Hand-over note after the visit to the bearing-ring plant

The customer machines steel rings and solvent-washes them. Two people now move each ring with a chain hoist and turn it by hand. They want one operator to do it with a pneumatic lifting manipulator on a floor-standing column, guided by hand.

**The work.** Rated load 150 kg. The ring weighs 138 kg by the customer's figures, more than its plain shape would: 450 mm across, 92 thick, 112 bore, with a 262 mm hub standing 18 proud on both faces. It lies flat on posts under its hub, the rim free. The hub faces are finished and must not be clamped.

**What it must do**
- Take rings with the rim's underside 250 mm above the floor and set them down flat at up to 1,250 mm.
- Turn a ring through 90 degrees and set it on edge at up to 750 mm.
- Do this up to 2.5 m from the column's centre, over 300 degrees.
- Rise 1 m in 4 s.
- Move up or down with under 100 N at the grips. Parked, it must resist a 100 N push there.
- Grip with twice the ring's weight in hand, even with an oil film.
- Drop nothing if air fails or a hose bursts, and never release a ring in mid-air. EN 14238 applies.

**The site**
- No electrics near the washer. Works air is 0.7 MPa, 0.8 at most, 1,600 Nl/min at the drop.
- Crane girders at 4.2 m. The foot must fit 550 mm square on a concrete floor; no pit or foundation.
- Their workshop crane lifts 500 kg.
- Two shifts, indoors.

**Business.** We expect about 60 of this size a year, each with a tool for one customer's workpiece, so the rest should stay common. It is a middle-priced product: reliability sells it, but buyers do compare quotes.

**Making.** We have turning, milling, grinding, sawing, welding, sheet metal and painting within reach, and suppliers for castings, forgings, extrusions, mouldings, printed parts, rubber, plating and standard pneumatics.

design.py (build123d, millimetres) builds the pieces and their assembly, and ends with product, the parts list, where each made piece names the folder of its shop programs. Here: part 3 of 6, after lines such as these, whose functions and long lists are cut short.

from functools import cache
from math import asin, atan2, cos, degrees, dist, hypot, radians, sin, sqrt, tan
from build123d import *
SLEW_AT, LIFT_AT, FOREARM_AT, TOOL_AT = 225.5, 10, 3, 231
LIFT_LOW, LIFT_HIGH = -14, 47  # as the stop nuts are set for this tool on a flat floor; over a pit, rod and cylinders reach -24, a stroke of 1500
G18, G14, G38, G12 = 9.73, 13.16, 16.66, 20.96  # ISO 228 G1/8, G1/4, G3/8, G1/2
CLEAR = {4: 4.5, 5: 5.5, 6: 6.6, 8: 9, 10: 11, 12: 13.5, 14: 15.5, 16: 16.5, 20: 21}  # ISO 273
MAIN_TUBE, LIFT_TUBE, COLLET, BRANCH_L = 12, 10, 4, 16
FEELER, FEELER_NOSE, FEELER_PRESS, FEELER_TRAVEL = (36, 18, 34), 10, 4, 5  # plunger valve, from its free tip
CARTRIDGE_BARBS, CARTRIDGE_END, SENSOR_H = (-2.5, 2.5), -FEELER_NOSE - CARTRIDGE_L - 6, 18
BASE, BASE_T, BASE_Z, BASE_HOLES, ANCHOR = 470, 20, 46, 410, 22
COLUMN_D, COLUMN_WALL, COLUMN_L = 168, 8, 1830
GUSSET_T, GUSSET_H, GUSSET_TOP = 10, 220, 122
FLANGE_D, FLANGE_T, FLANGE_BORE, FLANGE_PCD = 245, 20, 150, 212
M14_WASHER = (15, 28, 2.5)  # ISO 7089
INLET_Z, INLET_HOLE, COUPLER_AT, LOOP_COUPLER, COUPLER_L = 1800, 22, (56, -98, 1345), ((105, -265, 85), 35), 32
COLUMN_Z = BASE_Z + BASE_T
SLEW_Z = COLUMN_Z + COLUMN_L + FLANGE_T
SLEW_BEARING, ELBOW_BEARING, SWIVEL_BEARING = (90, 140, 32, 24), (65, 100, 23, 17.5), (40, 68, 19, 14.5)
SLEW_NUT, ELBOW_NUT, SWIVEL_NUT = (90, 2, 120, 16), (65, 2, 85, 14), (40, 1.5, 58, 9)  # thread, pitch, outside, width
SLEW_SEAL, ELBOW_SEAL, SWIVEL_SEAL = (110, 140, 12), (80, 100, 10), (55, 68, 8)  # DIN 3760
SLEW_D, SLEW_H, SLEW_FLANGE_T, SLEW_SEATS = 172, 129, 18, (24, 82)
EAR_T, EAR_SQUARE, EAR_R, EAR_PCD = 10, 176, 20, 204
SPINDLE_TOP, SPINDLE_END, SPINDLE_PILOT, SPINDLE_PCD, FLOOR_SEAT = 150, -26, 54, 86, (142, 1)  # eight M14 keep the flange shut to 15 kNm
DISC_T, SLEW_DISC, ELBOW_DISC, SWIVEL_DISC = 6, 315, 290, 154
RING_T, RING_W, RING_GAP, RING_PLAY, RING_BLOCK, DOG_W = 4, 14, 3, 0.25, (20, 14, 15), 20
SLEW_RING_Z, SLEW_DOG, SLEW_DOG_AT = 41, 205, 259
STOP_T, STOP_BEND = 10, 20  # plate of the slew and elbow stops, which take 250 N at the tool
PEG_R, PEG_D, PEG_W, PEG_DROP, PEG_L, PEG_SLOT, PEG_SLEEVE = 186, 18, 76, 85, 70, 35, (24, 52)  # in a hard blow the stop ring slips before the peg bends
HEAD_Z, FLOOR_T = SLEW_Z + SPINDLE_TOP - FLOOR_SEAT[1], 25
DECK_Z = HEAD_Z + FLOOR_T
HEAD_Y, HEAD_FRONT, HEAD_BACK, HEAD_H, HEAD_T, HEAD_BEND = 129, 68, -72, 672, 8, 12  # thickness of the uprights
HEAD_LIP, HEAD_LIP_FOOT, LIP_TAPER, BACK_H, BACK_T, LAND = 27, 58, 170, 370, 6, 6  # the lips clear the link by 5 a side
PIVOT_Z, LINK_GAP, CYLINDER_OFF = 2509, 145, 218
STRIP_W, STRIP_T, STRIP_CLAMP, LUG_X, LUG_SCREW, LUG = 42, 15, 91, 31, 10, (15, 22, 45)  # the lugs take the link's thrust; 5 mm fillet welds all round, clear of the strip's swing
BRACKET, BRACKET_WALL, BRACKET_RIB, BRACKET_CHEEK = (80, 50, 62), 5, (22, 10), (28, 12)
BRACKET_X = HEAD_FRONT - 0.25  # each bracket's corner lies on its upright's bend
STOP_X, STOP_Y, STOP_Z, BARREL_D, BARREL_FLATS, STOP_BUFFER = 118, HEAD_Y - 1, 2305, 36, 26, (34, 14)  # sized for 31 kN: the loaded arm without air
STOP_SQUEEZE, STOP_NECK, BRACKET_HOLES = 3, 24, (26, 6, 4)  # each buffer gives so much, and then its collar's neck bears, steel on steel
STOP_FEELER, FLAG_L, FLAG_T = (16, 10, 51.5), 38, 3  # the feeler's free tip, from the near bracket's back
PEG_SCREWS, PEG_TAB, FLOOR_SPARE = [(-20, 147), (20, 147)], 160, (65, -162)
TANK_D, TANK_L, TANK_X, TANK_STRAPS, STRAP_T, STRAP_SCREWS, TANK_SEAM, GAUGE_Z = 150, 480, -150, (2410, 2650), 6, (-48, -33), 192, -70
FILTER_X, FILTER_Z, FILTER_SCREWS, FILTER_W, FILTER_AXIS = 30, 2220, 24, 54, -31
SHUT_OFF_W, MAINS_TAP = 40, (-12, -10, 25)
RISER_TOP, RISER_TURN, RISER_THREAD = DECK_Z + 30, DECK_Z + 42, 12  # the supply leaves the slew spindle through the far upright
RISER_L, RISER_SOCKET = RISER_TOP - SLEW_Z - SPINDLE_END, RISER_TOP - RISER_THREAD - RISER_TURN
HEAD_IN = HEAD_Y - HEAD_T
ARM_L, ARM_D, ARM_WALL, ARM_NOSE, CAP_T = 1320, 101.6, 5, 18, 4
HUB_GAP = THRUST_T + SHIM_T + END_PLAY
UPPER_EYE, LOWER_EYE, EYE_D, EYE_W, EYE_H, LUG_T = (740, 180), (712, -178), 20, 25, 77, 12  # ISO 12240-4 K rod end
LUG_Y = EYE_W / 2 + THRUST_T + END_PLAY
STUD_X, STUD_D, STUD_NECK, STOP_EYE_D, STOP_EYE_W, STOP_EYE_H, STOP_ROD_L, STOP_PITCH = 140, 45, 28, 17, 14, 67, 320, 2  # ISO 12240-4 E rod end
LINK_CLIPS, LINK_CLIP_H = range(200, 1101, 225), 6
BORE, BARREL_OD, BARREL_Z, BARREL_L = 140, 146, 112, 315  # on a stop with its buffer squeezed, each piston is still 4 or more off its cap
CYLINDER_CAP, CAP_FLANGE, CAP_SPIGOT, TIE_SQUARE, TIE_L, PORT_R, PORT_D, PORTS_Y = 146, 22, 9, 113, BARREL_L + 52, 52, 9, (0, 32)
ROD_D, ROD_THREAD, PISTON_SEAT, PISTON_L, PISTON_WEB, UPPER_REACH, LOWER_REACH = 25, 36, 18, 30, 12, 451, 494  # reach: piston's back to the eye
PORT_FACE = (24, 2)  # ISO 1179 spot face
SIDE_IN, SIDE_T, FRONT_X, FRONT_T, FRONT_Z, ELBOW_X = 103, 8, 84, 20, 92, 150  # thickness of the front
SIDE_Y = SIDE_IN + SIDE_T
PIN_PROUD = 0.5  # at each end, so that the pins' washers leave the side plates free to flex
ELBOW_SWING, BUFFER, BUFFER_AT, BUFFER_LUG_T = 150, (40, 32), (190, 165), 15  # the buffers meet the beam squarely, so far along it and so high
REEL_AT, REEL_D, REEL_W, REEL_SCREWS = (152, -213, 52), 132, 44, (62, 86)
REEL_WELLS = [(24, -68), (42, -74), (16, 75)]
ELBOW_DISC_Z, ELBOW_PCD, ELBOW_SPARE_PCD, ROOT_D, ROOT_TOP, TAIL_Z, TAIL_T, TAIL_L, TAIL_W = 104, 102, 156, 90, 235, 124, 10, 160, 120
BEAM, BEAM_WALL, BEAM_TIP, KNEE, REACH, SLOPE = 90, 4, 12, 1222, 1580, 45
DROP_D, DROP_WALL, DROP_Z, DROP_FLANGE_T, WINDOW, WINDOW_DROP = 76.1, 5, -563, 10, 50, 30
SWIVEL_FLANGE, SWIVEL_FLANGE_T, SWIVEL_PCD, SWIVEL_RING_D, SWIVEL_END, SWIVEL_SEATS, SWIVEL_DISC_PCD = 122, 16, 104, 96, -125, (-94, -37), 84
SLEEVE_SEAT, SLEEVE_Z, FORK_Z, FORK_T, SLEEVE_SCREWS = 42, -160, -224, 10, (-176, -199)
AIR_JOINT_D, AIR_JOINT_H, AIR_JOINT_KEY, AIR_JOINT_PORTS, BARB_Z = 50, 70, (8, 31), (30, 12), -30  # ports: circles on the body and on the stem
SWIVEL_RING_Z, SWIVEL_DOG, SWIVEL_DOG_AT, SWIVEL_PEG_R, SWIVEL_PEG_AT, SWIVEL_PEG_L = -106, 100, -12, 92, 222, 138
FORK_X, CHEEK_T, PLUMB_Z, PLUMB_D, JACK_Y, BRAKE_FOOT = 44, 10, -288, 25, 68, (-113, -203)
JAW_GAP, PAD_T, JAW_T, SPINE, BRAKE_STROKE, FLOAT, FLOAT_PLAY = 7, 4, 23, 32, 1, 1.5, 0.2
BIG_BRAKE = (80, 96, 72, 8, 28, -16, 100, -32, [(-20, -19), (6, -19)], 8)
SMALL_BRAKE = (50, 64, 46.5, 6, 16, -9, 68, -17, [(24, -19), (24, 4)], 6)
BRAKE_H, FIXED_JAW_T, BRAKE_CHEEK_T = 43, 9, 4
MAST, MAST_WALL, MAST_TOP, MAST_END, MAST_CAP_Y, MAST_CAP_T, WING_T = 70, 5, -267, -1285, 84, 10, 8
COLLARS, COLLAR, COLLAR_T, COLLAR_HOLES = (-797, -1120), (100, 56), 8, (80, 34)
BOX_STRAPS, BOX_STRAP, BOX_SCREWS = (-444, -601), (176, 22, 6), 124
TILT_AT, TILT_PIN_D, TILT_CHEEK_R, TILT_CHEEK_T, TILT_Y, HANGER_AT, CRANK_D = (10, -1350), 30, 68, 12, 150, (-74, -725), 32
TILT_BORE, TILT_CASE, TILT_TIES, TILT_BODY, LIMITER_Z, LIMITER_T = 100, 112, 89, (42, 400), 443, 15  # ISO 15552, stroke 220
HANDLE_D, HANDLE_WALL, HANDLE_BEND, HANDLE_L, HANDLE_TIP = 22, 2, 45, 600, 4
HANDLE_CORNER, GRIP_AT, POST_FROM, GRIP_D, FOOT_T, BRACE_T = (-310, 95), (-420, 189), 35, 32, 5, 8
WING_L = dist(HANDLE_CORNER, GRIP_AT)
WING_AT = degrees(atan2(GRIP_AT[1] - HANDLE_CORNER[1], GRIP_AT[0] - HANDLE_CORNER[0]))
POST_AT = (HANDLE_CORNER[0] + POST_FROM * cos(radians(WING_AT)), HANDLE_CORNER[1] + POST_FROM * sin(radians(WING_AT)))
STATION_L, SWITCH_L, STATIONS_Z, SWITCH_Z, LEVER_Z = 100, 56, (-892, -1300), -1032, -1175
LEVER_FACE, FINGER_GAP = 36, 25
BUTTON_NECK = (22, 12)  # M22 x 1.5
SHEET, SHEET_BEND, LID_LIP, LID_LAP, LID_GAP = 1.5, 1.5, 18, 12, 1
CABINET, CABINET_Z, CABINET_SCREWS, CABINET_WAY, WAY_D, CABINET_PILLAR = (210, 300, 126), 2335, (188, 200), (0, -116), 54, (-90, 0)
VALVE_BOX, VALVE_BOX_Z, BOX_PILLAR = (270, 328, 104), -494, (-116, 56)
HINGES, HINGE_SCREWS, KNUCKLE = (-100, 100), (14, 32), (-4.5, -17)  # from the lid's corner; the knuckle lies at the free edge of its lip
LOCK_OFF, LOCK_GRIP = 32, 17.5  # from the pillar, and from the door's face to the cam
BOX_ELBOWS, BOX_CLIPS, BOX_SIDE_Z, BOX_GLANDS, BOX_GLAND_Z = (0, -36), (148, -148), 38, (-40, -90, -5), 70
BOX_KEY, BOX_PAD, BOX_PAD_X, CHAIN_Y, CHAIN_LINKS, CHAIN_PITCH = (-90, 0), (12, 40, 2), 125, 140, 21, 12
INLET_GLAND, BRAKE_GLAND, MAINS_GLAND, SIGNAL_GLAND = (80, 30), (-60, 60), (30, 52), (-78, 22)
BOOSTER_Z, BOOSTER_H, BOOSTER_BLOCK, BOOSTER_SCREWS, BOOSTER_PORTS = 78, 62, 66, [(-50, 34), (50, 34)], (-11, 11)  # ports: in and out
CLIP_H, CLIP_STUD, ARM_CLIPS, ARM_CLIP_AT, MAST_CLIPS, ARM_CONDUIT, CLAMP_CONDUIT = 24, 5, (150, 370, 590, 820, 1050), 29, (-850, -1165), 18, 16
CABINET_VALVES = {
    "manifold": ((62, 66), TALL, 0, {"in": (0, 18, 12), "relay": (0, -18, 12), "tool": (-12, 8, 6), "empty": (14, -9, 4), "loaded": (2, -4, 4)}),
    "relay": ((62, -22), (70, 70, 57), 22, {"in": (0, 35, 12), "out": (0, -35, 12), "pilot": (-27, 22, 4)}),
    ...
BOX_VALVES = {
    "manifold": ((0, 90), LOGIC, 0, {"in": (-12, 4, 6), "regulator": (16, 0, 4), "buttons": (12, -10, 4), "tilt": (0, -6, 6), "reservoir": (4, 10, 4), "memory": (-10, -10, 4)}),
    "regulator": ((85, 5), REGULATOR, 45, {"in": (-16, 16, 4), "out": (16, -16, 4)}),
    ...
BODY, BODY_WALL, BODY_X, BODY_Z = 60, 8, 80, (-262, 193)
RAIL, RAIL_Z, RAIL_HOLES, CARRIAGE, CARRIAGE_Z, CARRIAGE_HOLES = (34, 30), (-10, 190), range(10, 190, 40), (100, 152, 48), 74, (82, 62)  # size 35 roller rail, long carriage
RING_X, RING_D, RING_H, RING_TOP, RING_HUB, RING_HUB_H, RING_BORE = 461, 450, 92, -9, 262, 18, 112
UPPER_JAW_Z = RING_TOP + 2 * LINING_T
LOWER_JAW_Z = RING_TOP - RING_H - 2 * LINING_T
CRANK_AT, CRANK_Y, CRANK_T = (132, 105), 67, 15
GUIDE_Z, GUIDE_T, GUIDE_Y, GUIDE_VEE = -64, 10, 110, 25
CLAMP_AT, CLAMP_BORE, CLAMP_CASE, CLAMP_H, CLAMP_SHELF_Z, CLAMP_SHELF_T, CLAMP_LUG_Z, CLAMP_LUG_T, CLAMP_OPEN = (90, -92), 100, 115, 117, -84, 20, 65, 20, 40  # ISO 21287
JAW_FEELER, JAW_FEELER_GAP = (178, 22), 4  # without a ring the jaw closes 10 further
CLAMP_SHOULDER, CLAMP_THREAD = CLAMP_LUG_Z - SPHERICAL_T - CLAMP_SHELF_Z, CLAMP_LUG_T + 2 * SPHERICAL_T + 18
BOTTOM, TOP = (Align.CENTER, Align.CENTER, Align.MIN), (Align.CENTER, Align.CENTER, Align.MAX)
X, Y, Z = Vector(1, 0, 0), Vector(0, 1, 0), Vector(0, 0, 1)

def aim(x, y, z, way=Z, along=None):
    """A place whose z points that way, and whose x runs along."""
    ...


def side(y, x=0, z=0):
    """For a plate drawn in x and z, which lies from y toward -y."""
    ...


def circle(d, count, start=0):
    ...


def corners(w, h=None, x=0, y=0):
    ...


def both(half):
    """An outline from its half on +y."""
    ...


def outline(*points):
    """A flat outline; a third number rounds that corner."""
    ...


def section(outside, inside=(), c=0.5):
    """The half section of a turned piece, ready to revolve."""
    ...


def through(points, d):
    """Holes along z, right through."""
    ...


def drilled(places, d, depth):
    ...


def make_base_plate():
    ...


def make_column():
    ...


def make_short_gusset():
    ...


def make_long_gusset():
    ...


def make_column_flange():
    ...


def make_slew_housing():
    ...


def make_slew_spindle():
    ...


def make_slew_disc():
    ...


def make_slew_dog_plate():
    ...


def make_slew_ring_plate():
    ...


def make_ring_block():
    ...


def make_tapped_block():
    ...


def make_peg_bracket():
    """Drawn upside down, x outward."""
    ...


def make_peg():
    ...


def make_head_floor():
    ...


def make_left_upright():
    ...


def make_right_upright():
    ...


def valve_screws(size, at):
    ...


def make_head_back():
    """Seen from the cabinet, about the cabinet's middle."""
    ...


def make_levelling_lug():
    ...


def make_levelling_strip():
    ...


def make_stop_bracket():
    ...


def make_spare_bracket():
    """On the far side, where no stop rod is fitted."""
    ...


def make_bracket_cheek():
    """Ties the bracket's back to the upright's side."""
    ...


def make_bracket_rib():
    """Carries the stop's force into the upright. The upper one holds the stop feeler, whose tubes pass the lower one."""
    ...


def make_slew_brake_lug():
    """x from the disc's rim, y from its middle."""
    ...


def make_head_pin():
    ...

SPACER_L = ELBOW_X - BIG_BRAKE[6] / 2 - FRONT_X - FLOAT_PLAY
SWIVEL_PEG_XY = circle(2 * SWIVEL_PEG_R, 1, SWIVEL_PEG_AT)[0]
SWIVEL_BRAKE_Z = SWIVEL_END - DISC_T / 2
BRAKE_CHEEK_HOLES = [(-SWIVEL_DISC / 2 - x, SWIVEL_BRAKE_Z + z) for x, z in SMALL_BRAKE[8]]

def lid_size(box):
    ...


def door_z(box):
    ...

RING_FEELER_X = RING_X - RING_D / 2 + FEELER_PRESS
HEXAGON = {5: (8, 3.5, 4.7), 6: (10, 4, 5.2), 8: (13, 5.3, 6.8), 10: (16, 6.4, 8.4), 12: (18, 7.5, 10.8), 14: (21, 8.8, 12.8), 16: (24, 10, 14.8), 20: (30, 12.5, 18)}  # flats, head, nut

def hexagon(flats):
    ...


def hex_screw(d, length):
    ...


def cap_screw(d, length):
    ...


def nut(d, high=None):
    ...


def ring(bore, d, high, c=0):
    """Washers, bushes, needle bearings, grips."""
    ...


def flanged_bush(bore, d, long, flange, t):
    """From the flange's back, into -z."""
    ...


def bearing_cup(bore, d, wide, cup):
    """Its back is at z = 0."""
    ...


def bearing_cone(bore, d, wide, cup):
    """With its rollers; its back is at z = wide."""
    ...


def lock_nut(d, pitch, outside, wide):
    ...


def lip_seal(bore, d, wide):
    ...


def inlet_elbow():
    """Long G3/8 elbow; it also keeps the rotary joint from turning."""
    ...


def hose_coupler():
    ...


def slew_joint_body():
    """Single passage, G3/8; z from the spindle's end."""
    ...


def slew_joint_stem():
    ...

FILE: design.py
@cache
def riser_elbow():
    """Screwed on the riser from +z; the tube leaves toward +x."""
    with BuildPart() as p:
        revolve(section([(17, RISER_SOCKET, 9)], c=1), Axis.Z)
        extrude(Pos(0, 0, RISER_SOCKET) * hexagon(19), RISER_THREAD)
        with Locations(aim(0, 0, 0, X)):
            Cylinder(7.8, 26, align=BOTTOM)
        drilled([aim(0, 0, RISER_SOCKET, -Z)], G14, RISER_THREAD)
        drilled([aim(0, 0, RISER_SOCKET, -Z)], 10.5, 5.5 - RISER_SOCKET)
        drilled([aim(26, 0, 0, X)], 10, 26)
    return p.part


PASSAGES = [6, 4, 4, 4, 4, 4]
BODY_PORTS, STEM_PORTS = [[(0, 0), *circle(d, 5, 36)] for d in AIR_JOINT_PORTS]


@cache
def swivel_joint_body():
    """Six passages; z from the swivel's top face. Its key lies in the drop flange's notch."""
    with BuildPart() as p:
        revolve(section([(79.8, -4, 0), (AIR_JOINT_D, 0, AIR_JOINT_H)]), Axis.Z)
        Box(AIR_JOINT_KEY[1], AIR_JOINT_KEY[0], DROP_FLANGE_T - 1, align=(Align.MIN, Align.CENTER, Align.MIN))
        for (x, y), tube in zip(BODY_PORTS, PASSAGES):
            with Locations((x, y, AIR_JOINT_H)):
                Cylinder(tube / 2 + 1.8, COLLET, align=BOTTOM)
    return p.part


@cache
def swivel_joint_stem():
    """Its tubes are pushed on their barbs on the bench, and fed down the spindle ahead of it."""
    with BuildPart() as p:
        revolve(section([(20, -22, -7), (26, -7, 55.9)]), Axis.Z)
        for (x, y), tube in zip(STEM_PORTS, PASSAGES):
            with Locations((x, y, BARB_Z)):
                Cylinder(0.4 * tube, -22 - BARB_Z, align=BOTTOM)
            drilled([aim(x, y, BARB_Z, -Z)], 0.6 * tube, 70)
    return p.part


@cache
def brake_case(bore, case, square, screw, pad, *_):
    """Spring-applied short-stroke cylinder, from its face down."""
    with BuildPart() as p:
        with BuildSketch():
            RectangleRounded(case, case, case / 9)
        extrude(amount=-BRAKE_H)
        drilled([Pos(0, 0, -10)], bore, 22)
        drilled([Pos()], pad / 2 + 0.1, 10)
        through(corners(square), CLEAR[screw])
        drilled([aim(case / 2, 0, -BRAKE_H + 8, X)], G18, 6)
    return p.part


@cache
def brake_piston(bore, case, square, screw, pad, *_):
    shoe = JAW_T + JAW_GAP - DISC_T / 2 - BRAKE_STROKE - PAD_T
    with BuildPart() as p:
        revolve(section([(bore - 0.1, -32, -20), (pad / 2, -20, 4), (pad, 4, shoe)]), Axis.Z)
    return p.part


@cache
def brake_pad(d):
    with BuildPart() as p:
        Cylinder(d / 2, PAD_T, align=BOTTOM)
    return p.part


def lobed(case, ties):
    with BuildSketch() as s:
        Circle(case / 2 - 1)
        for turn in (45, 135):
            SlotCenterToCenter(ties * sqrt(2), case - ties, rotation=turn)
    return s.sketch


TILT_PORTS = (TILT_BODY[0] + 18, TILT_BODY[1] - 18)
CRANK = (TILT_AT[0] + CRANK_AT[0], TILT_AT[1] + CRANK_AT[1])
TILT_STROKE = dist(HANGER_AT, (TILT_AT[0] + CRANK_AT[1], TILT_AT[1] - CRANK_AT[0])) - dist(HANGER_AT, CRANK)


@cache
def tilt_case():
    """Profile cylinder with its swivel eye: z from the eye, ports toward +x."""
    z0, z1 = TILT_BODY
    with BuildPart() as p:
        extrude(Pos(0, 0, z0) * lobed(TILT_CASE - 2, TILT_TIES), z1 - z0)
        with Locations(*[Rot(0, 0, turn) * Pos(TILT_CASE / 2 - 1, s * TILT_TIES / 2, z0) for turn in range(0, 360, 90) for s in (-1, 1)]):
            Box(6, 3, z1 - z0, align=BOTTOM, mode=Mode.SUBTRACT)  # sensor grooves
        for z in (z0, z1 - 36):
            extrude(Pos(0, 0, z) * lobed(TILT_CASE + 1, TILT_TIES), 36)
        with Locations(*[aim(0, 0, z, X) for z in TILT_PORTS]):
            Cylinder(15, TILT_CASE / 2, align=BOTTOM)
        with BuildSketch(Plane.XY.offset(z0)):
            RectangleRounded(TILT_CASE, TILT_CASE, 11)
        extrude(amount=-12)
        extrude(Plane.XZ * outline((-32, z0 - 12), (-19, -22, 20), (19, -22, 20), (32, z0 - 12)), EYE_W / 2, both=True)
        drilled([side(-EYE_W)], EYE_D, 2 * EYE_W)
        revolve(section([(55, z1, z1 + 16), (50, z1 + 16, z1 + 38)], c=1), Axis.Z)
        drilled([Pos(0, 0, z1 - 36)], TILT_BORE, z1 - z0 - 72)
        drilled([Pos(0, 0, z1 + 38)], ROD_D + 0.1, 80)
        drilled([Pos(x, y, z1) for x, y in corners(TILT_TIES)], 10, 18)
        drilled([aim(TILT_CASE / 2, 0, z, X) for z in TILT_PORTS], G12, 12)
    return p.part


@cache
def tilt_rod():
    """At 90 degrees the piston meets the front cap."""
    back, shoulder = TILT_BODY[1] - 36 - 40 - TILT_STROKE, LIMITER_Z + LIMITER_T
    with BuildPart() as p:
        revolve(section([(TILT_BORE - 0.1, back, back + 40), (ROD_D, back + 40, shoulder), (20, shoulder, shoulder + 54)]), Axis.Z)
    return p.part


CLAMP_PORTS = (-12, 12 - CLAMP_H)


@cache
def clamp_case():
    """Compact cylinder: z from its face, ports toward -y."""
    with BuildPart() as p:
        with BuildSketch():
            RectangleRounded(CLAMP_CASE, CLAMP_CASE, 13)
        extrude(amount=-CLAMP_H)
        drilled([Pos(0, 0, -22)], CLAMP_BORE, 76)
        drilled([Pos()], ROD_D + 0.1, 22)
        drilled([Pos(x, y) for x, y in corners(TILT_TIES)], 10, 20)
        drilled([aim(0, -CLAMP_CASE / 2, z, -Y) for z in CLAMP_PORTS], G18, 7)
    return p.part


@cache
def clamp_rod():
    top = -22 - CLAMP_OPEN
    with BuildPart() as p:
        revolve(section([(CLAMP_BORE - 0.1, top - 26, top), (ROD_D, top, CLAMP_SHOULDER), (16, CLAMP_SHOULDER, CLAMP_SHOULDER + CLAMP_THREAD)]), Axis.Z)
    return p.part


def rail_section(play=0):
    w, h = RAIL[0] / 2 + play, RAIL[1] + play
    return outline(*both([(0, w), (9, w), (13, w - 4), (18, w - 4), (22, w), (h, w)]))


@cache
def rail():
    with BuildPart() as p:
        extrude(Pos(0, 0, RAIL_Z[0]) * rail_section(), RAIL_Z[1] - RAIL_Z[0], dir=Z)
        drilled([aim(RAIL[1], 0, z, X) for z in RAIL_HOLES], CLEAR[8], RAIL[1])
        drilled([aim(RAIL[1], 0, z, X) for z in RAIL_HOLES], 14, 12)
    return p.part


@cache
def carriage():
    w, long, high = CARRIAGE
    with BuildPart() as p:
        extrude(outline(*both([(7.5, 34, 2), (30, 34)])), long / 2, both=True)
        extrude(outline(*both([(30, 34), (high - 2, 34)])), long / 2, both=True)
        extrude(outline(*both([(30, w / 2, 2), (high, w / 2, 1)])), 53, both=True)
        extrude(rail_section(0.03), long, both=True, mode=Mode.SUBTRACT)
        drilled([aim(high, y, z, X) for y, z in corners(*CARRIAGE_HOLES)], 10, 18)
    return p.part


@cache
def valve(size, crown, ports, screws):
    """A valve block on its back, with its push-in ports and a bonnet or knob."""
    w, h, deep = size
    with BuildPart() as p:
        with BuildSketch():
            RectangleRounded(w, h, 3)
        extrude(amount=deep)
        for x, y, tube in ports:
            with Locations(aim(x, y, deep / 2, y * Y) if abs(y) == h / 2 else Pos(x, y, deep)):
                Cylinder(tube / 2 + 1.8, COLLET, align=BOTTOM)
        if crown:
            revolve(section([(min(w, h) - 14, deep, deep + crown)], c=2), Axis.Z)
        through(valve_screws(size, (0, 0)), screws)
    return p.part


TANK_IN, TANK_DRAIN = [aim(0, 0, s * (TANK_L / 2 + 12), s * Z, Y) for s in (1, -1)]
TANK_OUT, TANK_SAFETY, TANK_GAUGE = [aim(s * (TANK_D / 2 + 12), 0, z, s * X, Z) for s, z in ((1, 0), (-1, 0), (1, GAUGE_Z))]
TANK_PORTS = [(TANK_IN, G38), (TANK_OUT, G38), (TANK_DRAIN, G14), (TANK_SAFETY, G14), (TANK_GAUGE, G14)]


@cache
def tank():
    """7 litres; two feet toward +y."""
    r, half, foot = TANK_D / 2, TANK_L / 2, (TANK_STRAPS[1] - TANK_STRAPS[0]) / 2
    with BuildPart() as plate:
        with BuildSketch(Plane.XZ):
            Ellipse(32, 65)
        extrude(amount=TANK_D)
        Cylinder(r + 1.5, TANK_L, mode=Mode.INTERSECT)
    with BuildPart() as p:
        revolve(Plane.XZ * outline((0, -half), (r, -half + 8, 36), (r, half - 8, 36), (0, half)), Axis.Z)
        for z in (-TANK_SEAM, TANK_SEAM):
            revolve(section([(TANK_D + 4, z - 3, z + 3)], c=1.5), Axis.Z)
        add(plate.part)
        with Locations(*[place for place, _ in TANK_PORTS]):
            Cylinder(13, 16, align=TOP)
        with Locations(*[(0, r, s * foot) for s in (-1, 1)]):
            Box(40, 32, 28)
        revolve(Plane.XZ * outline((0, -half + 3), (r - 3, -half + 10.5, 33), (r - 3, half - 10.5, 33), (0, half - 3)), Axis.Z, mode=Mode.SUBTRACT)
        drilled([aim(0, r + 16, s * foot, Y) for s in (-1, 1)], 10, 15)
        for place, thread in TANK_PORTS:
            drilled([place], thread, 20)
    return p.part


@cache
def gauge():
    with BuildPart() as p:
        extrude(hexagon(17), 10)
        revolve(section([(G14, -10, 10), (42, 10, 32)], c=1), Axis.Z)
        drilled([Pos(0, 0, 32)], 36, 2)
    return p.part


@cache
def tank_valve():
    with BuildPart() as p:
        extrude(hexagon(17), 26)
        revolve(section([(G14, -10, 0), (11, 0, 38)]), Axis.Z)
    return p.part


BOOSTER_MOUTHS = [side(-BOOSTER_BLOCK / 2 - COLLET, x, BOOSTER_H) for x in BOOSTER_PORTS]


@cache
def booster():
    """Twin pistons along x on each side of a valve block, which has the ports and the regulator's knob."""
    with BuildPart() as p:
        with Locations(aim(0, 0, BOOSTER_H, X)):
            add(ring(58, 64, 170).moved(Pos(0, 0, -85)))
            Box(BOOSTER_BLOCK, 68, 44)
            with Locations((0, 0, 91), (0, 0, -91)):
                Cylinder(40, 12)
            with Locations(*circle(71, 4, 45)):
                Cylinder(2.5, 204)
                with Locations((0, 0, 98), (0, 0, -98)):
                    Cylinder(4, 5)
        drilled([aim(s * 97, 0, BOOSTER_H, s * X) for s in (-1, 1)], 52, 3)
        Box(130, 36, 29, align=BOTTOM)
        revolve(section([(24, BOOSTER_H, BOOSTER_H + 75)], c=2), Axis.Z)
        with Locations((0, -16, 0)):
            Box(130, 72, 3, align=BOTTOM)
        with Locations(*BOOSTER_MOUTHS):
            Cylinder(MAIN_TUBE / 2 + 1.8, COLLET, align=TOP)
        drilled([Pos(x, z - BOOSTER_Z, 3) for x, z in BOOSTER_SCREWS], CLEAR[4], 3)
    return p.part


FILTER_PORTS = [aim(s * FILTER_W / 2, FILTER_AXIS, 0, s * X, -Z) for s in (1, -1)]
SHUT_OFF_IN, SHUT_OFF_OUT = aim(SHUT_OFF_W / 2 + 9, FILTER_AXIS, 0, X), aim(-SHUT_OFF_W / 2, FILTER_AXIS, 0, -X, Z)


@cache
def filter_body():
    """Filter-regulator, 40 micron: its back is at y = 0."""
    with BuildPart() as p:
        with BuildSketch():
            with Locations((0, -29)):
                RectangleRounded(FILTER_W, 58, 5)
        extrude(amount=25, both=True)
        with Locations((0, FILTER_AXIS, -25)):
            Cylinder(21, 78, align=TOP)
            Cylinder(6, 92, align=TOP)
        with Locations((0, FILTER_AXIS, 25)):
            Cylinder(12, 20, align=BOTTOM)
        with Locations(aim(0, -58, 0, -Y)):
            Cylinder(16, 8, align=BOTTOM)
        drilled([aim(s * FILTER_SCREWS / 2, 0, 0, Y) for s in (-1, 1)], 6, 12)
        drilled(FILTER_PORTS, G38, 12)
    return p.part


@cache
def shut_off_body():
    """Its nipple is screwed into the filter's outlet, and its silencer hangs below."""
    with BuildPart() as p:
        with BuildSketch():
            with Locations((0, -30)):
                RectangleRounded(SHUT_OFF_W, 56, 5)
        extrude(amount=25, both=True)
        with Locations((0, FILTER_AXIS, -25)):
            Cylinder(10, 46, align=TOP)
        with Locations((0, FILTER_AXIS, 25)):
            Cylinder(8, 12, align=BOTTOM)
        with Locations(MAINS_TAP):
            Cylinder(3.8, COLLET, align=BOTTOM)
        with Locations(SHUT_OFF_IN):
            Cylinder(G38 / 2, 9, align=TOP)
        drilled([SHUT_OFF_OUT], G38, 12)
        drilled([SHUT_OFF_IN], 11, SHUT_OFF_W)
    return p.part


@cache
def shut_off_knob():
    """With an eye for a padlock."""
    with BuildPart() as p:
        revolve(section([(34, 0, 18)], c=1), Axis.Z)
        with BuildSketch():
            RectangleRounded(38, 14, 3)
        extrude(amount=42)
        drilled([side(-7, 9, 32)], 7, 14)
        drilled([aim(0, 0, 0, -Z)], 16, 12)
    return p.part


@cache
def filter_knob():
    with BuildPart() as p:
        revolve(section([(36, 0, 58)], c=3), Axis.Z)
        drilled([aim(0, 0, 0, -Z)], 24, 20)
    return p.part


@cache
def hose_reel():
    r, foot = REEL_D / 2, FRONT_X - REEL_AT[0]
    with BuildPart() as p:
        extrude(Plane.XZ * outline((0, -r + 6), (8, -r - 22, 4), (46, -r - 22, 4), (r, -10), (r - 14, 48, 30), (14, r + 22, 20), (-30, r - 10)), 19, both=True)
        with Locations(side(0)):
            add(ring(1, REEL_D, REEL_W, 9).moved(Pos(0, 0, -REEL_W / 2)))
            Cylinder(r - 26, REEL_W + 6)
        with Locations((foot, 0, sum(REEL_SCREWS) / 2 - REEL_AT[2])):
            Box(40, 26, 44, align=(Align.MIN, Align.CENTER, Align.CENTER))
        with Locations((27, 0, -r - 22)):
            Box(26, 28, 30, mode=Mode.SUBTRACT)
        drilled([aim(x, s * 19, z, s * Y) for x, z in REEL_WELLS for s in (-1, 1)], 6, 4)  # the screws of its two shells
        drilled([aim(foot, 0, z - REEL_AT[2], -X) for z in REEL_SCREWS], 8, 16)
    return p.part


@cache
def station_base(long, face=42):
    """Saddle of a button station: about the post, x toward the grip."""
    with BuildPart() as p:
        extrude(outline(*both([(6, 9), (16, 21, 3), (face, 21)])), long / 2, both=True)
        with Locations((1.5, 0, 0)):
            Cylinder(HANDLE_D / 2 + 1.5, long + 16)
        through([(0, 0)], HANDLE_D)
        split(bisect_by=Plane.YZ.offset(2))
    return p.part


@cache
def station_housing(long):
    """With its 3/2 button valves."""
    with BuildPart() as p:
        extrude(outline(*both([(42, 22, 2), (64, 22, 5)])), long / 2, both=True)
        with Locations(*[aim(64, 0, z, X) for z in ((-22, 22) if long > 80 else (0,))]):
            Cylinder(12, 4, align=BOTTOM)
    return p.part


@cache
def lever_valve():
    """5/3 hand lever valve for the tilt; its lever ends a finger's width short of the grip."""
    top = LEVER_FACE + 8
    with BuildPart() as p:
        extrude(outline(*both([(LEVER_FACE, 14, 2), (top, 14, 2)])), 20, both=True)
        with Locations(aim(top, 0, 6, X)):
            Cone(3, 5, WING_L - POST_FROM - GRIP_D / 2 - FINGER_GAP - top, align=BOTTOM)
    return p.part


STOP_SEAT = aim(LEVER_FACE, 0, 0, X)


@cache
def stop_base():
    with BuildPart() as p:
        add(station_base(SWITCH_L, LEVER_FACE))
        drilled([STOP_SEAT], *BUTTON_NECK)
    return p.part


@cache
def stop_button():
    """Its mushroom ends a finger's width short of the grip."""
    (d, deep), top = BUTTON_NECK, WING_L - POST_FROM - GRIP_D / 2 - FINGER_GAP - LEVER_FACE
    with BuildPart() as p:
        revolve(section([(d, -deep, 0), (30, 0, 10), (d, 10, top - 10), (40, top - 10, top)], c=2), Axis.Z)
    return p.part


@cache
def tube_clip():
    """An adhesive base with its tie; the tube runs along x."""
    with BuildPart() as p:
        add(tie_base(10))
        with Locations(aim(0, 0, LINK_CLIP_H, X)):
            Cylinder(5, 5)
            Cylinder(3.2, 12, mode=Mode.SUBTRACT)
    return p.part


@cache
def conduit_clip(d):
    """On an M5 stud; the conduit runs along x."""
    with BuildPart() as p:
        Cylinder(CLIP_STUD / 2, 8, align=TOP)
        Box(14, 10, CLIP_H, align=BOTTOM)
        with Locations(aim(0, 0, CLIP_H, X)):
            Cylinder(d / 2 + 3, 16)
            Cylinder(d / 2 + 0.3, 16, mode=Mode.SUBTRACT)
    return p.part


@cache
def gland(d):
    """Conduit gland, thread toward -z."""
    with BuildPart() as p:
        extrude(hexagon(d + 4), 5)
        revolve(section([(d, -d / 2 - 2, 0), (d + 4, 0, 22)], c=1), Axis.Z)
        through([(0, 0)], d - 3.5)
    return p.part


@cache
def conduit_elbow():
    """M20, thread toward -z, conduit toward +x."""
    with BuildPart() as p:
        revolve(section([(20, -13, 0), (26, 0, 6), (22, 6, 24)], c=1), Axis.Z)
        with Locations((0, 0, 24)):
            Sphere(10.9)
        with Locations(aim(0, 0, 24, X)):
            Cylinder(10.5, 30, align=BOTTOM)
            with Locations((0, 0, 30)):
                Cylinder(13.5, 22, align=BOTTOM)
        drilled([aim(0, 0, -13, -Z)], 15, 37)
        drilled([aim(52, 0, 24, X)], 16, 52)
    return p.part


@cache
def hinge():
    """From the lid's corner, x across its face: the leaf on the box's side, with the pin."""
    wall, (x, z) = SHEET + LID_GAP, KNUCKLE
    with BuildPart() as p:
        with BuildSketch(Plane.XZ):
            add(outline((wall, z - 5), (x + 2.5, z - 1), (x - 1.5, z - 2), (wall - 4, z - 7), (wall - 4, -40), (wall, -40)))
            with Locations(KNUCKLE):
                Circle(4)
        extrude(amount=20, both=True)
        extrude(Plane.XZ * outline((x - 5, z + 5), (x - 5, z - 10), (wall - 4, z - 10), (wall - 4, z - 5.5), (wall, z - 5.5), (wall, z + 5)), 10, both=True, mode=Mode.SUBTRACT)
        with Locations(side(0, x, z)):
            Cylinder(2, 22)
        drilled([aim(wall - 4, 0, -HINGE_SCREWS[1], -X)], CLEAR[4], 4)
    return p.part


@cache
def hinge_leaf():
    """Over the lid's corner; its heel stops the door at 90 degrees."""
    x, z = KNUCKLE
    with BuildPart() as p:
        extrude(Plane.XZ * outline((22, 0), (22, 2), (-2.5, 2, 2), (-2.5, z + 5), (0, z + 5), (0, 0)), 20, both=True)
        extrude(Plane.XZ * outline((0, z + 6), (-2.5, z + 6), (x - 9, z), (x - 9, z - 3), (x + 1.5, z - 3), (0, z + 1)), 9.9, both=True)
        drilled([side(-10, x, z)], 4.1, 20)
        drilled([Pos(HINGE_SCREWS[0], 0, 2)], CLEAR[4], 2)
    return p.part


@cache
def pillar(long):
    """Tapped M6 at both ends."""
    with BuildPart() as p:
        extrude(hexagon(13), long)
        drilled([Pos(0, 0, long), aim(0, 0, 0, -Z)], 6, 16)
    return p.part


@cache
def door_screw():
    """The keeper: the door rests on its head, and the lock's cam turns under it."""
    top = LOCK_GRIP - SHEET
    with BuildPart() as p:
        revolve(section([(6, -12, 0), (24, 0, top)]), Axis.Z)
        with Locations((0, 0, top)):
            Box(14, 3, 6, mode=Mode.SUBTRACT)
    return p.part


@cache
def lock_housing():
    with BuildPart() as p:
        revolve(section([(16, 0.1 - LOCK_GRIP, 0), (22, 0, 6)], [(10.1, 0.1 - LOCK_GRIP, 1), (16.2, 1, 6)]), Axis.Z)
        with BuildSketch():  # the escutcheon
            SlotOverall(46, 26, rotation=90)
            Circle(10, mode=Mode.SUBTRACT)
        extrude(amount=4)
    return p.part


@cache
def lock_cam():
    """Its tongue points along -x."""
    with BuildPart() as p:
        revolve(section([(10, -LOCK_GRIP - 1, 1), (16, 1, 5.5)]), Axis.Z)
        extrude(Pos(0, 0, -LOCK_GRIP) * outline(*both([(9 - LOCK_OFF, 6, 4), (7, 6, 4)])), 3, dir=-Z)
        with Locations((0, 0, 6)):
            Box(11, 3, 6, mode=Mode.SUBTRACT)
    return p.part


@cache
def key():
    """On its ring, which hangs from the origin."""
    with BuildPart() as p:
        with Locations((0, -16, 0)):
            Torus(15, 1.2)
        extrude(outline((-8, -28, 3), (-8, -40, 3), (-3, -42), (-3, -58), (3, -58), (3, -42), (8, -40, 3), (8, -28, 3)), 2, both=True)
    return p.part


@cache
def tie_base(wide):
    with BuildPart() as p:
        with BuildSketch():
            RectangleRounded(wide, wide, 3)
        extrude(amount=2)
        Box(6, 8, 8, align=BOTTOM)
    return p.part


@cache
def box_key():
    with BuildPart() as p:
        add(tie_base(24))
        add(key().moved(Pos(0, -1, 5) * Rot(0, 0, -15)))
    return p.part


@cache
def cabinet_key():
    with BuildSketch() as link:
        SlotOverall(CHAIN_PITCH + 2.5, 7, rotation=90)
        SlotOverall(CHAIN_PITCH - 0.5, 4, rotation=90, mode=Mode.SUBTRACT)
    with BuildPart() as p:
        add(tie_base(14))
        for k in range(CHAIN_LINKS):
            extrude(Pos(0, -(k + 0.5) * CHAIN_PITCH, 5) * Rot(0, 90 * (k + 1), 0) * link.sketch, 0.75, both=True)
        add(key().moved(Pos(0, -CHAIN_LINKS * CHAIN_PITCH, 5)))
    return p.part


@cache
def box_pad():
    with BuildPart() as p:
        Box(*BOX_PAD, align=BOTTOM)
    return p.part


@cache
def steel_ring():
    """The work."""
    r, hub, low = RING_D / 2, RING_HUB / 2, -RING_H
    with BuildPart() as p:
        revolve(Plane.XZ * outline((RING_BORE / 2, low - RING_HUB_H, 2), (hub, low - RING_HUB_H, 2), (hub, low), (r - 15, low), (r, low + 30), (r, -30), (r - 15, 0), (hub, 0), (hub, RING_HUB_H, 2), (RING_BORE / 2, RING_HUB_H, 2)), Axis.Z)
        drilled([Pos(100, -20, RING_HUB_H)], 8, 16)
    return p.part


# ======== Where the links stand

def toward(frame, a, b):
    """At a, with z toward b; both are (x, z) in the frame."""
    return frame * Pos(a[0], 0, a[1]) * Rot(0, degrees(atan2(b[0] - a[0], b[1] - a[1])), 0)


def on_arm(point, lift=LIFT_AT):
    c, s = cos(radians(lift)), sin(radians(lift))
    return point[0] * c - point[1] * s, PIVOT_Z + point[0] * s + point[1] * c


WORLD, TURNED = Location(), Rot(0, 0, 180)
SLEW = Pos(0, 0, SLEW_Z)
HEAD = Rot(0, 0, SLEW_AT)
ARM = HEAD * Pos(0, 0, PIVOT_Z) * Rot(0, -LIFT_AT, 0)
LINK = Pos(0, 0, -LINK_GAP) * ARM
CARRIER = ARM * Pos(ARM_L, 0, 0) * Rot(0, LIFT_AT, 0)
ELBOW = CARRIER * Pos(ELBOW_X, 0, 0)
FORE = ELBOW * Rot(0, 0, FOREARM_AT - SLEW_AT)
SWIVEL = FORE * Pos(REACH, 0, DROP_Z)
TOOL = SWIVEL * Rot(0, 0, TOOL_AT - FOREARM_AT)
CLAMP = TOOL * Pos(TILT_AT[0], 0, TILT_AT[1])

TRUNNIONS = [(0, PIVOT_Z + CYLINDER_OFF), (0, PIVOT_Z - CYLINDER_OFF)]
UPPER, LOWER = toward(HEAD, TRUNNIONS[0], on_arm(UPPER_EYE)) * TURNED, toward(HEAD, TRUNNIONS[1], on_arm(LOWER_EYE))
REAR_CAPS = [c * aim(0, 0, BARREL_Z, -Z) for c in (UPPER, LOWER)]
FRONT_CAPS = [c * Pos(0, 0, BARREL_Z + BARREL_L) for c in (UPPER, LOWER * TURNED)]
EYES = [c * Pos(0, 0, dist(t, on_arm(eye))) for c, t, eye in zip((UPPER, LOWER), TRUNNIONS, (UPPER_EYE, LOWER_EYE))]
PISTONS = [eye * Pos(0, 0, -reach) for eye, reach in zip(EYES, (UPPER_REACH, LOWER_REACH))]


def stop_length(lift):
    return dist((STOP_X, STOP_Z), on_arm((STUD_X, 0), lift))


STOP = toward(HEAD, (STOP_X, STOP_Z), on_arm((STUD_X, 0))) * Pos(0, STOP_Y, 0)
STOP_EYE = STOP * Pos(0, 0, stop_length(LIFT_AT))
STOP_TRAVEL = (stop_length(LIFT_LOW) - stop_length(LIFT_AT), stop_length(LIFT_HIGH) - stop_length(LIFT_AT))
STOP_BUFFERS = [STOP * aim(0, 0, s * BARREL_FLATS / 2 - travel, s * Z) for s, travel in zip((1, -1), STOP_TRAVEL)]
STOP_NUTS = [place * Pos(0, 0, STOP_SQUEEZE + STOP_BUFFER[1]) for place in STOP_BUFFERS]
STOP_FLAG, STOP_TAIL = [place * Pos(0, 0, HEXAGON[16][2]) for place in STOP_NUTS]

TILT = toward(TOOL, HANGER_AT, CRANK) * Pos(0, TILT_Y, 0)
TILT_EYE = TILT * Pos(0, 0, dist(HANGER_AT, CRANK))
LIMITER_RODS = [TILT * Pos(s * TILT_TIES / 2, s * TILT_TIES / 2, LIMITER_Z) for s in (-1, 1)]
CLAMPER = CLAMP * Pos(*CLAMP_AT, CLAMP_SHELF_Z)

# Released, each caliper lies on its disc by the upper pad.
SLEW_BRAKE_LUG = HEAD * Pos(-SLEW_DISC / 2, 0, SLEW_Z + SLEW_H + DISC_T / 2) * Rot(0, 180, 0)
SLEW_BRAKE = SLEW_BRAKE_LUG * Pos(0, 0, BRAKE_STROKE)
ELBOW_BRAKE = ELBOW * Pos(0, -ELBOW_DISC / 2, ELBOW_DISC_Z + DISC_T / 2) * Rot(0, 0, -90)
SWIVEL_BRAKE = TOOL * Pos(-SWIVEL_DISC / 2, 0, SWIVEL_BRAKE_Z) * TURNED
BIG_CASES = [b * Pos(BIG_BRAKE[5], 0, -JAW_GAP - JAW_T) * Rot(0, 0, turn) for b, turn in ((SLEW_BRAKE, 0), (ELBOW_BRAKE, 90))]
SMALL_CASE = SWIVEL_BRAKE * Pos(SMALL_BRAKE[5], 0, -JAW_GAP - JAW_T) * Rot(0, 0, 90)
PAD_PLACES = [Pos(0, 0, JAW_T + JAW_GAP - DISC_T / 2 - BRAKE_STROKE - PAD_T), Pos(0, 0, JAW_T + 2 * JAW_GAP - PAD_T)]
BIG_BUSHES = [b * aim(x, s * (BIG_BRAKE[6] / 2 + off), z, s * Y) for b, s, off in ((SLEW_BRAKE, 1, 0), (ELBOW_BRAKE, -1, SPACER_L)) for x, z in BIG_BRAKE[8]]
SMALL_BUSHES = [TOOL * aim(x, s * SMALL_BRAKE[6] / 2, z, s * Y) for s in (1, -1) for x, z in BRAKE_CHEEK_HOLES]

SLEW_RING = SLEW * Pos(0, 0, SLEW_RING_Z) * Rot(0, 0, SLEW_DOG_AT)
SWIVEL_RING = SWIVEL * Pos(0, 0, SWIVEL_RING_Z) * Rot(0, 0, SWIVEL_DOG_AT - FOREARM_AT)
RING_PLATES = [Pos(), Pos(0, 0, RING_T + RING_BLOCK[1])]
SLEW_PEG, SWIVEL_PEG_FOOT = HEAD * Pos(0, PEG_R, DECK_Z + STOP_T - PEG_DROP), TOOL * Pos(*SWIVEL_PEG_XY, FORK_Z + FORK_T)
BUFFERS = [ELBOW * Rot(0, 0, s * ELBOW_SWING) * aim(BUFFER_AT[0], s * (BEAM / 2 + BUFFER[1]), BUFFER_AT[1], -s * Y, s * X) for s in (1, -1)]

CAB = HEAD * aim(HEAD_BACK, 0, CABINET_Z, -X, -Y)
BOX = TOOL * aim(-MAST / 2 - BOX_STRAP[2], 0, VALVE_BOX_Z, -X, -Y)
CASES = [(CAB, CABINET, CABINET_PILLAR), (BOX, VALVE_BOX, BOX_PILLAR)]
DOOR, BOX_COVER = [frame * Pos(0, 0, door_z(size)) * Rot(0, 180, 0) for frame, size, _ in CASES]
HINGE_PLACES = [frame * aim(lid_size(size)[0] / 2, y, door_z(size), Z, -X) for frame, size, _ in CASES for y in HINGES]
LOCKS = [frame * Pos(x + LOCK_OFF, y, door_z(size)) for frame, size, (x, y) in CASES]

PILLARS = [door_z(size) - LOCK_GRIP - SHEET for _, size, _ in CASES]
CHAIN = CAB * aim(-lid_size(CABINET)[0] / 2, CHAIN_Y, door_z(CABINET) - 10, -X, Z)
INLET = CAB * aim(INLET_GLAND[0], CABINET[1] / 2, INLET_GLAND[1], Y)
GLANDS = [CAB * aim(BRAKE_GLAND[0], -CABINET[1] / 2, BRAKE_GLAND[1], -Y), CAB * aim(CABINET[0] / 2, *MAINS_GLAND, X), CAB * aim(SIGNAL_GLAND[0], CABINET[1] / 2, SIGNAL_GLAND[1], Y),
          *[BOX * aim(x, -VALVE_BOX[1] / 2, BOX_GLAND_Z, -Y) for x in BOX_GLANDS]]
BOX_ELBOW_PLACES = [BOX * aim(-VALVE_BOX[0] / 2, y, BOX_SIDE_Z, -X, way) for y, way in zip(BOX_ELBOWS, (Y, -Y))]
BOX_CLIP_PLACES = [BOX * aim(-VALVE_BOX[0] / 2, y, BOX_SIDE_Z, -X) for y in BOX_CLIPS]
BOOSTER = CAB * aim(0, CABINET[1] / 2, BOOSTER_Z, Y, -X)
RISER_ELBOW = HEAD * aim(0, 0, RISER_TURN, Z, -Y)
SPOUT = TOOL * Rot(0, 0, 123)  # x is where the tubes leave the swivel's spindle for the conduit
TANK = HEAD * Pos(TANK_X, -HEAD_Y - STRAP_T - TANK_D / 2 - 16, sum(TANK_STRAPS) / 2)
FILTER = HEAD * Pos(FILTER_X, -HEAD_Y, FILTER_Z)
SHUT_OFF = FILTER * Pos(-(FILTER_W + SHUT_OFF_W) / 2, 0, 0)
COUPLERS = [Pos(*COUPLER_AT), Pos(*LOOP_COUPLER[0]) * Rot(0, 0, LOOP_COUPLER[1]) * aim(-COUPLER_L / 2, 0, 0, X)]

POSTS = [TOOL * Pos(POST_AT[0], s * POST_AT[1], 0) * Rot(0, 0, s * WING_AT) for s in (1, -1)]
STATIONS = [post * Pos(0, 0, z) for post in POSTS for z in STATIONS_Z]
SWITCHES = [POSTS[k] * Pos(0, 0, z) for k, z in ((0, SWITCH_Z), (0, LEVER_Z), (1, SWITCH_Z))]  # brakes, tilt, stop
HANDLE_ENDS = [post * Pos(x, 0, COLLARS[0] - HANDLE_L) for post in POSTS for x in (0, WING_L - POST_FROM)]
JAW_FACES = [CLAMP * aim(0, 0, UPPER_JAW_Z, -Z), CLAMP * Pos(0, 0, LOWER_JAW_Z)]

# at the clamp's foot and behind the ring's rim; under the stop's flag and under the jaw
FEELERS = [CLAMP * aim(BODY_X, -(BODY + FEELER[1]) / 2, BODY_Z[0] - FEELER_PRESS, -Z), CLAMP * aim(RING_FEELER_X, 0, GUIDE_Z + GUIDE_T + FEELER[1] / 2, X)]
CARTRIDGE_SEATS = [HEAD * Pos(BRACKET_X + STOP_FEELER[0], STOP_Y + STOP_FEELER[1], STOP_Z + BRACKET[2] / 2), CLAMP * Pos(*JAW_FEELER, GUIDE_Z + GUIDE_T)]
CARTRIDGES = [seat * Pos(0, 0, z) for seat, z in zip(CARTRIDGE_SEATS, (STOP_FEELER[2] - BRACKET[2] / 2, UPPER_JAW_Z - JAW_FEELER_GAP - GUIDE_Z - GUIDE_T))]

# push-in elbows and banjo valves
CAP_PORTS = [aim(CYLINDER_CAP / 2 - PORT_FACE[1], y, CAP_FLANGE / 2, X, Z) for y in PORTS_Y]
IDLE_CAPS = (REAR_CAPS[0], FRONT_CAPS[1])
BURST_VALVES, DUMP_VALVES = [[FRONT_CAPS[0] * place * TURNED, REAR_CAPS[1] * place] for place in CAP_PORTS]
ELBOWS = [FILTER * FILTER_PORTS[0], SHUT_OFF * SHUT_OFF_OUT, TANK * TANK_OUT, TANK * TANK_IN]
THROTTLES = [TILT * aim(TILT_CASE / 2, 0, z, X, way) for z, way in zip(TILT_PORTS, (Z, -Z))]
BRAKE_ELBOWS = [case * aim(BIG_BRAKE[1] / 2, 0, 8 - BRAKE_H, X, way) for case, way in zip(BIG_CASES, (Y, -Z))]
CLAMP_CHECK, STROKE_SENSOR = [CLAMPER * aim(0, -CLAMP_CASE / 2, z, -Y, -X) for z in CLAMP_PORTS]
SMALL_ELBOWS = [SMALL_CASE * aim(SMALL_BRAKE[1] / 2, 0, 8 - BRAKE_H, X, -Y), CLAMP_CHECK, STROKE_SENSOR * Pos(0, 0, SENSOR_H)]


def ends(frame, half, t=0):
    """The two ends of a pin along y, +y first."""
    return [frame * aim(0, s * (half + t), 0, s * Y) for s in (1, -1)]


def ring_blocks(frame, d, dog):
    """Two at the joints of the dog's half, one at the dog's tip, two on the plain half."""
    z, r = RING_T + RING_BLOCK[1] / 2, d / 2 + RING_BLOCK[0] / 2 + 5
    joints = [[frame * aim(k * RING_GAP / 2, s * r, z, k * X) for s in (1, -1)] for k in (1, -1)]
    return [*joints[0], frame * aim(dog - RING_BLOCK[2] - 3, 0, z, X), *joints[1]]


RING_BLOCKS = [ring_blocks(SLEW_RING, SLEW_D, SLEW_DOG), ring_blocks(SWIVEL_RING, SWIVEL_RING_D, SWIVEL_DOG)]
FLANGE_HEADS = [SLEW * aim(x, y, -FLANGE_T, -Z) for x, y in circle(FLANGE_PCD, 4)]
FLANGE_NUTS = [SLEW * Pos(x, y, SLEW_FLANGE_T) for x, y in circle(FLANGE_PCD, 4)]
HEAD_PINS = [HEAD * Pos(0, 0, PIVOT_Z - z) for z in (0, LINK_GAP)]
ELBOW_PINS = [CARRIER * Pos(0, 0, -z) for z in (0, LINK_GAP)]
TRUNNION_PINS = [HEAD * Pos(0, 0, z) for _, z in TRUNNIONS]
EYE_PINS = [ARM * Pos(x, 0, z) for x, z in (UPPER_EYE, LOWER_EYE)]
PLUMB = TOOL * Pos(0, 0, PLUMB_Z) * Rot(0, 0, -90)
HUB_ENDS = [e for link in (ARM, LINK) for x, fork in ((0, HEAD_IN), (ARM_L, SIDE_IN)) for e in ends(link * Pos(x, 0, 0), fork - HUB_GAP)]
TILT_ENDS = ends(CLAMP, MAST / 2 - HUB_GAP)
TRUNNION_SEATS = [t * aim(0, s * HEAD_IN, 0, -s * Y, s * X) for t in TRUNNION_PINS for s in (1, -1)]
PIN_ENDS = [*[e for f in HEAD_PINS for e in ends(f, HEAD_Y + STRIP_T)], *[e for f in TRUNNION_PINS for e in ends(f, HEAD_IN)], *ends(PLUMB, FORK_X + CHEEK_T),
            *[f * aim(0, EYE_W / 2 + 0.2, 0, Y) for f in (TILT, TILT_EYE)]]
EYE_ENDS = [e for f in EYE_PINS for e in ends(f, LUG_Y + LUG_T)]
WIDE_ENDS = [*[e for f in ELBOW_PINS for e in ends(f, SIDE_Y + PIN_PROUD)], *ends(CLAMP, MAST / 2 + TILT_CHEEK_T)]
LUGS = [HEAD * turn * aim(k * (LUG_X + LUG[0]), HEAD_Y, PIVOT_Z - LINK_GAP, k * X) for turn in (WORLD, TURNED) for k in (1, -1)]


def up(z):
    return Pos(0, 0, z)


def down(z):
    return aim(0, 0, z, -Z)


def in_cabinet(name):
    at, size, crown, ports = CABINET_VALVES[name]
    return CAB * Pos(*at, SHEET) * valve(size, crown, tuple(ports.values()), CLEAR[5])


def in_box(name):
    at, size, crown, ports = BOX_VALVES[name]
    return BOX * Pos(*at, SHEET) * valve(size, crown, tuple(ports.values()), 5)


def screw_seats(*names):
    return [CAB * Pos(x, y, SHEET + size[2]) for at, size, *_ in map(CABINET_VALVES.get, names) for x, y in valve_screws(size, at)]


if __name__ == "__main__":
    assembly = Compound(children=[
        up(BASE_Z) * make_base_plate(),  # Base plate-1
        up(COLUMN_Z) * make_column(),  # Column-1
        *[Rot(0, 0, a) * side(GUSSET_T / 2, z=COLUMN_Z) * make_short_gusset() for a in range(0, 360, 90)],  # Short gusset
        *[Rot(0, 0, a) * side(GUSSET_T / 2, z=COLUMN_Z) * make_long_gusset() for a in range(45, 360, 90)],  # Long gusset
        up(SLEW_Z - FLANGE_T) * make_column_flange(),  # Column flange-1
        *[aim(x, y, HEXAGON[12][1], -Z) * hex_screw(12, 100) for x, y in corners(BASE_HOLES)],  # Levelling screw
        *[Pos(x, y, COLUMN_Z) * nut(12) for x, y in corners(BASE_HOLES)],  # Levelling nut
        *[place * flanged_bush(G38 - 0.5, INLET_HOLE, COLUMN_WALL, 26, 2) for place in (side(-COLUMN_D / 2, z=INLET_Z), HEAD * side(-HEAD_Y, z=RISER_TURN))],  # Inlet grommet
        side(-10, z=INLET_Z) * inlet_elbow(),  # Inlet elbow-1
        *[place * hose_coupler() for place in COUPLERS],  # Hose coupler

        SLEW * make_slew_housing(),  # Slew housing-1
        *[SLEW * seat * bearing_cup(*SLEW_BEARING) for seat in (up(SLEW_SEATS[1]), down(SLEW_SEATS[0]))],  # Slew bearing cup
        *[SLEW * seat * bearing_cone(*SLEW_BEARING) for seat in (up(SLEW_SEATS[1]), down(SLEW_SEATS[0]))],  # Slew bearing cone
        SLEW * up(SLEW_H - SLEW_SEAL[2]) * lip_seal(*SLEW_SEAL),  # Slew seal-1
        SLEW * up(SLEW_H) * make_slew_disc(),  # Slew disc-1
        *[SLEW * aim(x, y, SLEW_H - EAR_T, -Z) * hex_screw(6, 16) for x, y in circle(EAR_PCD, 4)],  # Slew disc screw
        HEAD * SLEW * make_slew_spindle(),  # Slew spindle-1
        SLEW * down(SLEW_SEATS[0] - SLEW_BEARING[2]) * lock_nut(*SLEW_NUT),  # Slew nut-1
        SLEW * up(SPINDLE_END) * slew_joint_body(),  # Slew air joint body-1
        SLEW * up(SPINDLE_END) * slew_joint_stem(),  # Slew air joint stem-1
        *[place * ring(*M14_WASHER) for place in FLANGE_HEADS + FLANGE_NUTS],  # Flange washer
        *[place * up(M14_WASHER[2]) * cap_screw(14, 60) for place in FLANGE_HEADS],  # Flange bolt
        *[place * up(M14_WASHER[2]) * nut(14) for place in FLANGE_NUTS],  # Flange nut
        *[SLEW_RING * level * make_slew_dog_plate() for level in RING_PLATES],  # Slew dog plate
        *[SLEW_RING * TURNED * level * make_slew_ring_plate() for level in RING_PLATES],  # Slew ring plate
        *[place * make_ring_block() for blocks in RING_BLOCKS for place in blocks[:3]],  # Ring block
        *[place * make_tapped_block() for blocks in RING_BLOCKS for place in blocks[3:]],  # Tapped block
        *[place * up(RING_BLOCK[2]) * cap_screw(8, 30) for blocks in RING_BLOCKS for place in blocks[:2]],  # Ring screw

        HEAD * up(HEAD_Z) * make_head_floor(),  # Head floor-1
        HEAD * side(HEAD_Y, z=DECK_Z) * make_left_upright(),  # Left upright-1
        HEAD * TURNED * side(HEAD_Y, z=DECK_Z) * make_right_upright(),  # Right upright-1
        CAB * up(-BACK_T) * make_head_back(),  # Head back-1
        *[place * up(-LUG[0]) * make_levelling_lug() for place in LUGS],  # Levelling lug
        HEAD * Pos(BRACKET_X, STOP_Y, STOP_Z) * make_stop_bracket(),  # Stop bracket-1
        HEAD * Pos(BRACKET_X, -STOP_Y, STOP_Z) * make_spare_bracket(),  # Spare bracket-1
        *[HEAD * Pos(BRACKET_X + BRACKET_WALL, STOP_Y, STOP_Z + z) * make_bracket_rib() for z in (BRACKET[2] / 2 - BRACKET_RIB[1], -BRACKET[2] / 2)],  # Bracket rib
        *[HEAD * side(y, BRACKET_X, STOP_Z) * make_bracket_cheek() for y in (HEAD_Y + BRACKET_CHEEK[1], -HEAD_Y)],  # Bracket cheek
        *[HEAD * aim(0, s * HEAD_IN, PIVOT_Z - STRIP_CLAMP, -s * Y) * nut(10) for s in (1, -1)],  # Strip nut
        SLEW_BRAKE_LUG * aim(0, BIG_BRAKE[6] / 2 + FLOAT_PLAY, 0, Y) * make_slew_brake_lug(),  # Slew brake lug-1
        *[HEAD * Pos(x, y, DECK_Z) * ring(*M14_WASHER) for x, y in circle(SPINDLE_PCD, 8, 22.5)],  # Head washer
        *[HEAD * Pos(x, y, DECK_Z + M14_WASHER[2]) * cap_screw(14, 45) for x, y in circle(SPINDLE_PCD, 8, 22.5)],  # Head screw
        HEAD * up(DECK_Z) * flanged_bush(G14 - 0.4, SPINDLE_PILOT, 8, 57, 2),  # Spindle grommet-1
        RISER_ELBOW * riser_elbow(),  # Riser elbow-1
        HEAD * aim(0, 0, DECK_Z + STOP_T, -Z, Y) * make_peg_bracket(),  # Peg bracket-1
        SLEW_PEG * make_peg(),  # Peg-1
        *[HEAD * Pos(x, y, DECK_Z + STOP_T) * hex_screw(8, 25) for x, y in PEG_SCREWS],  # Peg screw
        *[place * side(0) * make_head_pin() for place in HEAD_PINS],  # Head pin
        *[HEAD * turn * side(HEAD_Y + STRIP_T, z=PIVOT_Z) * make_levelling_strip() for turn in (WORLD, TURNED)],  # Levelling strip
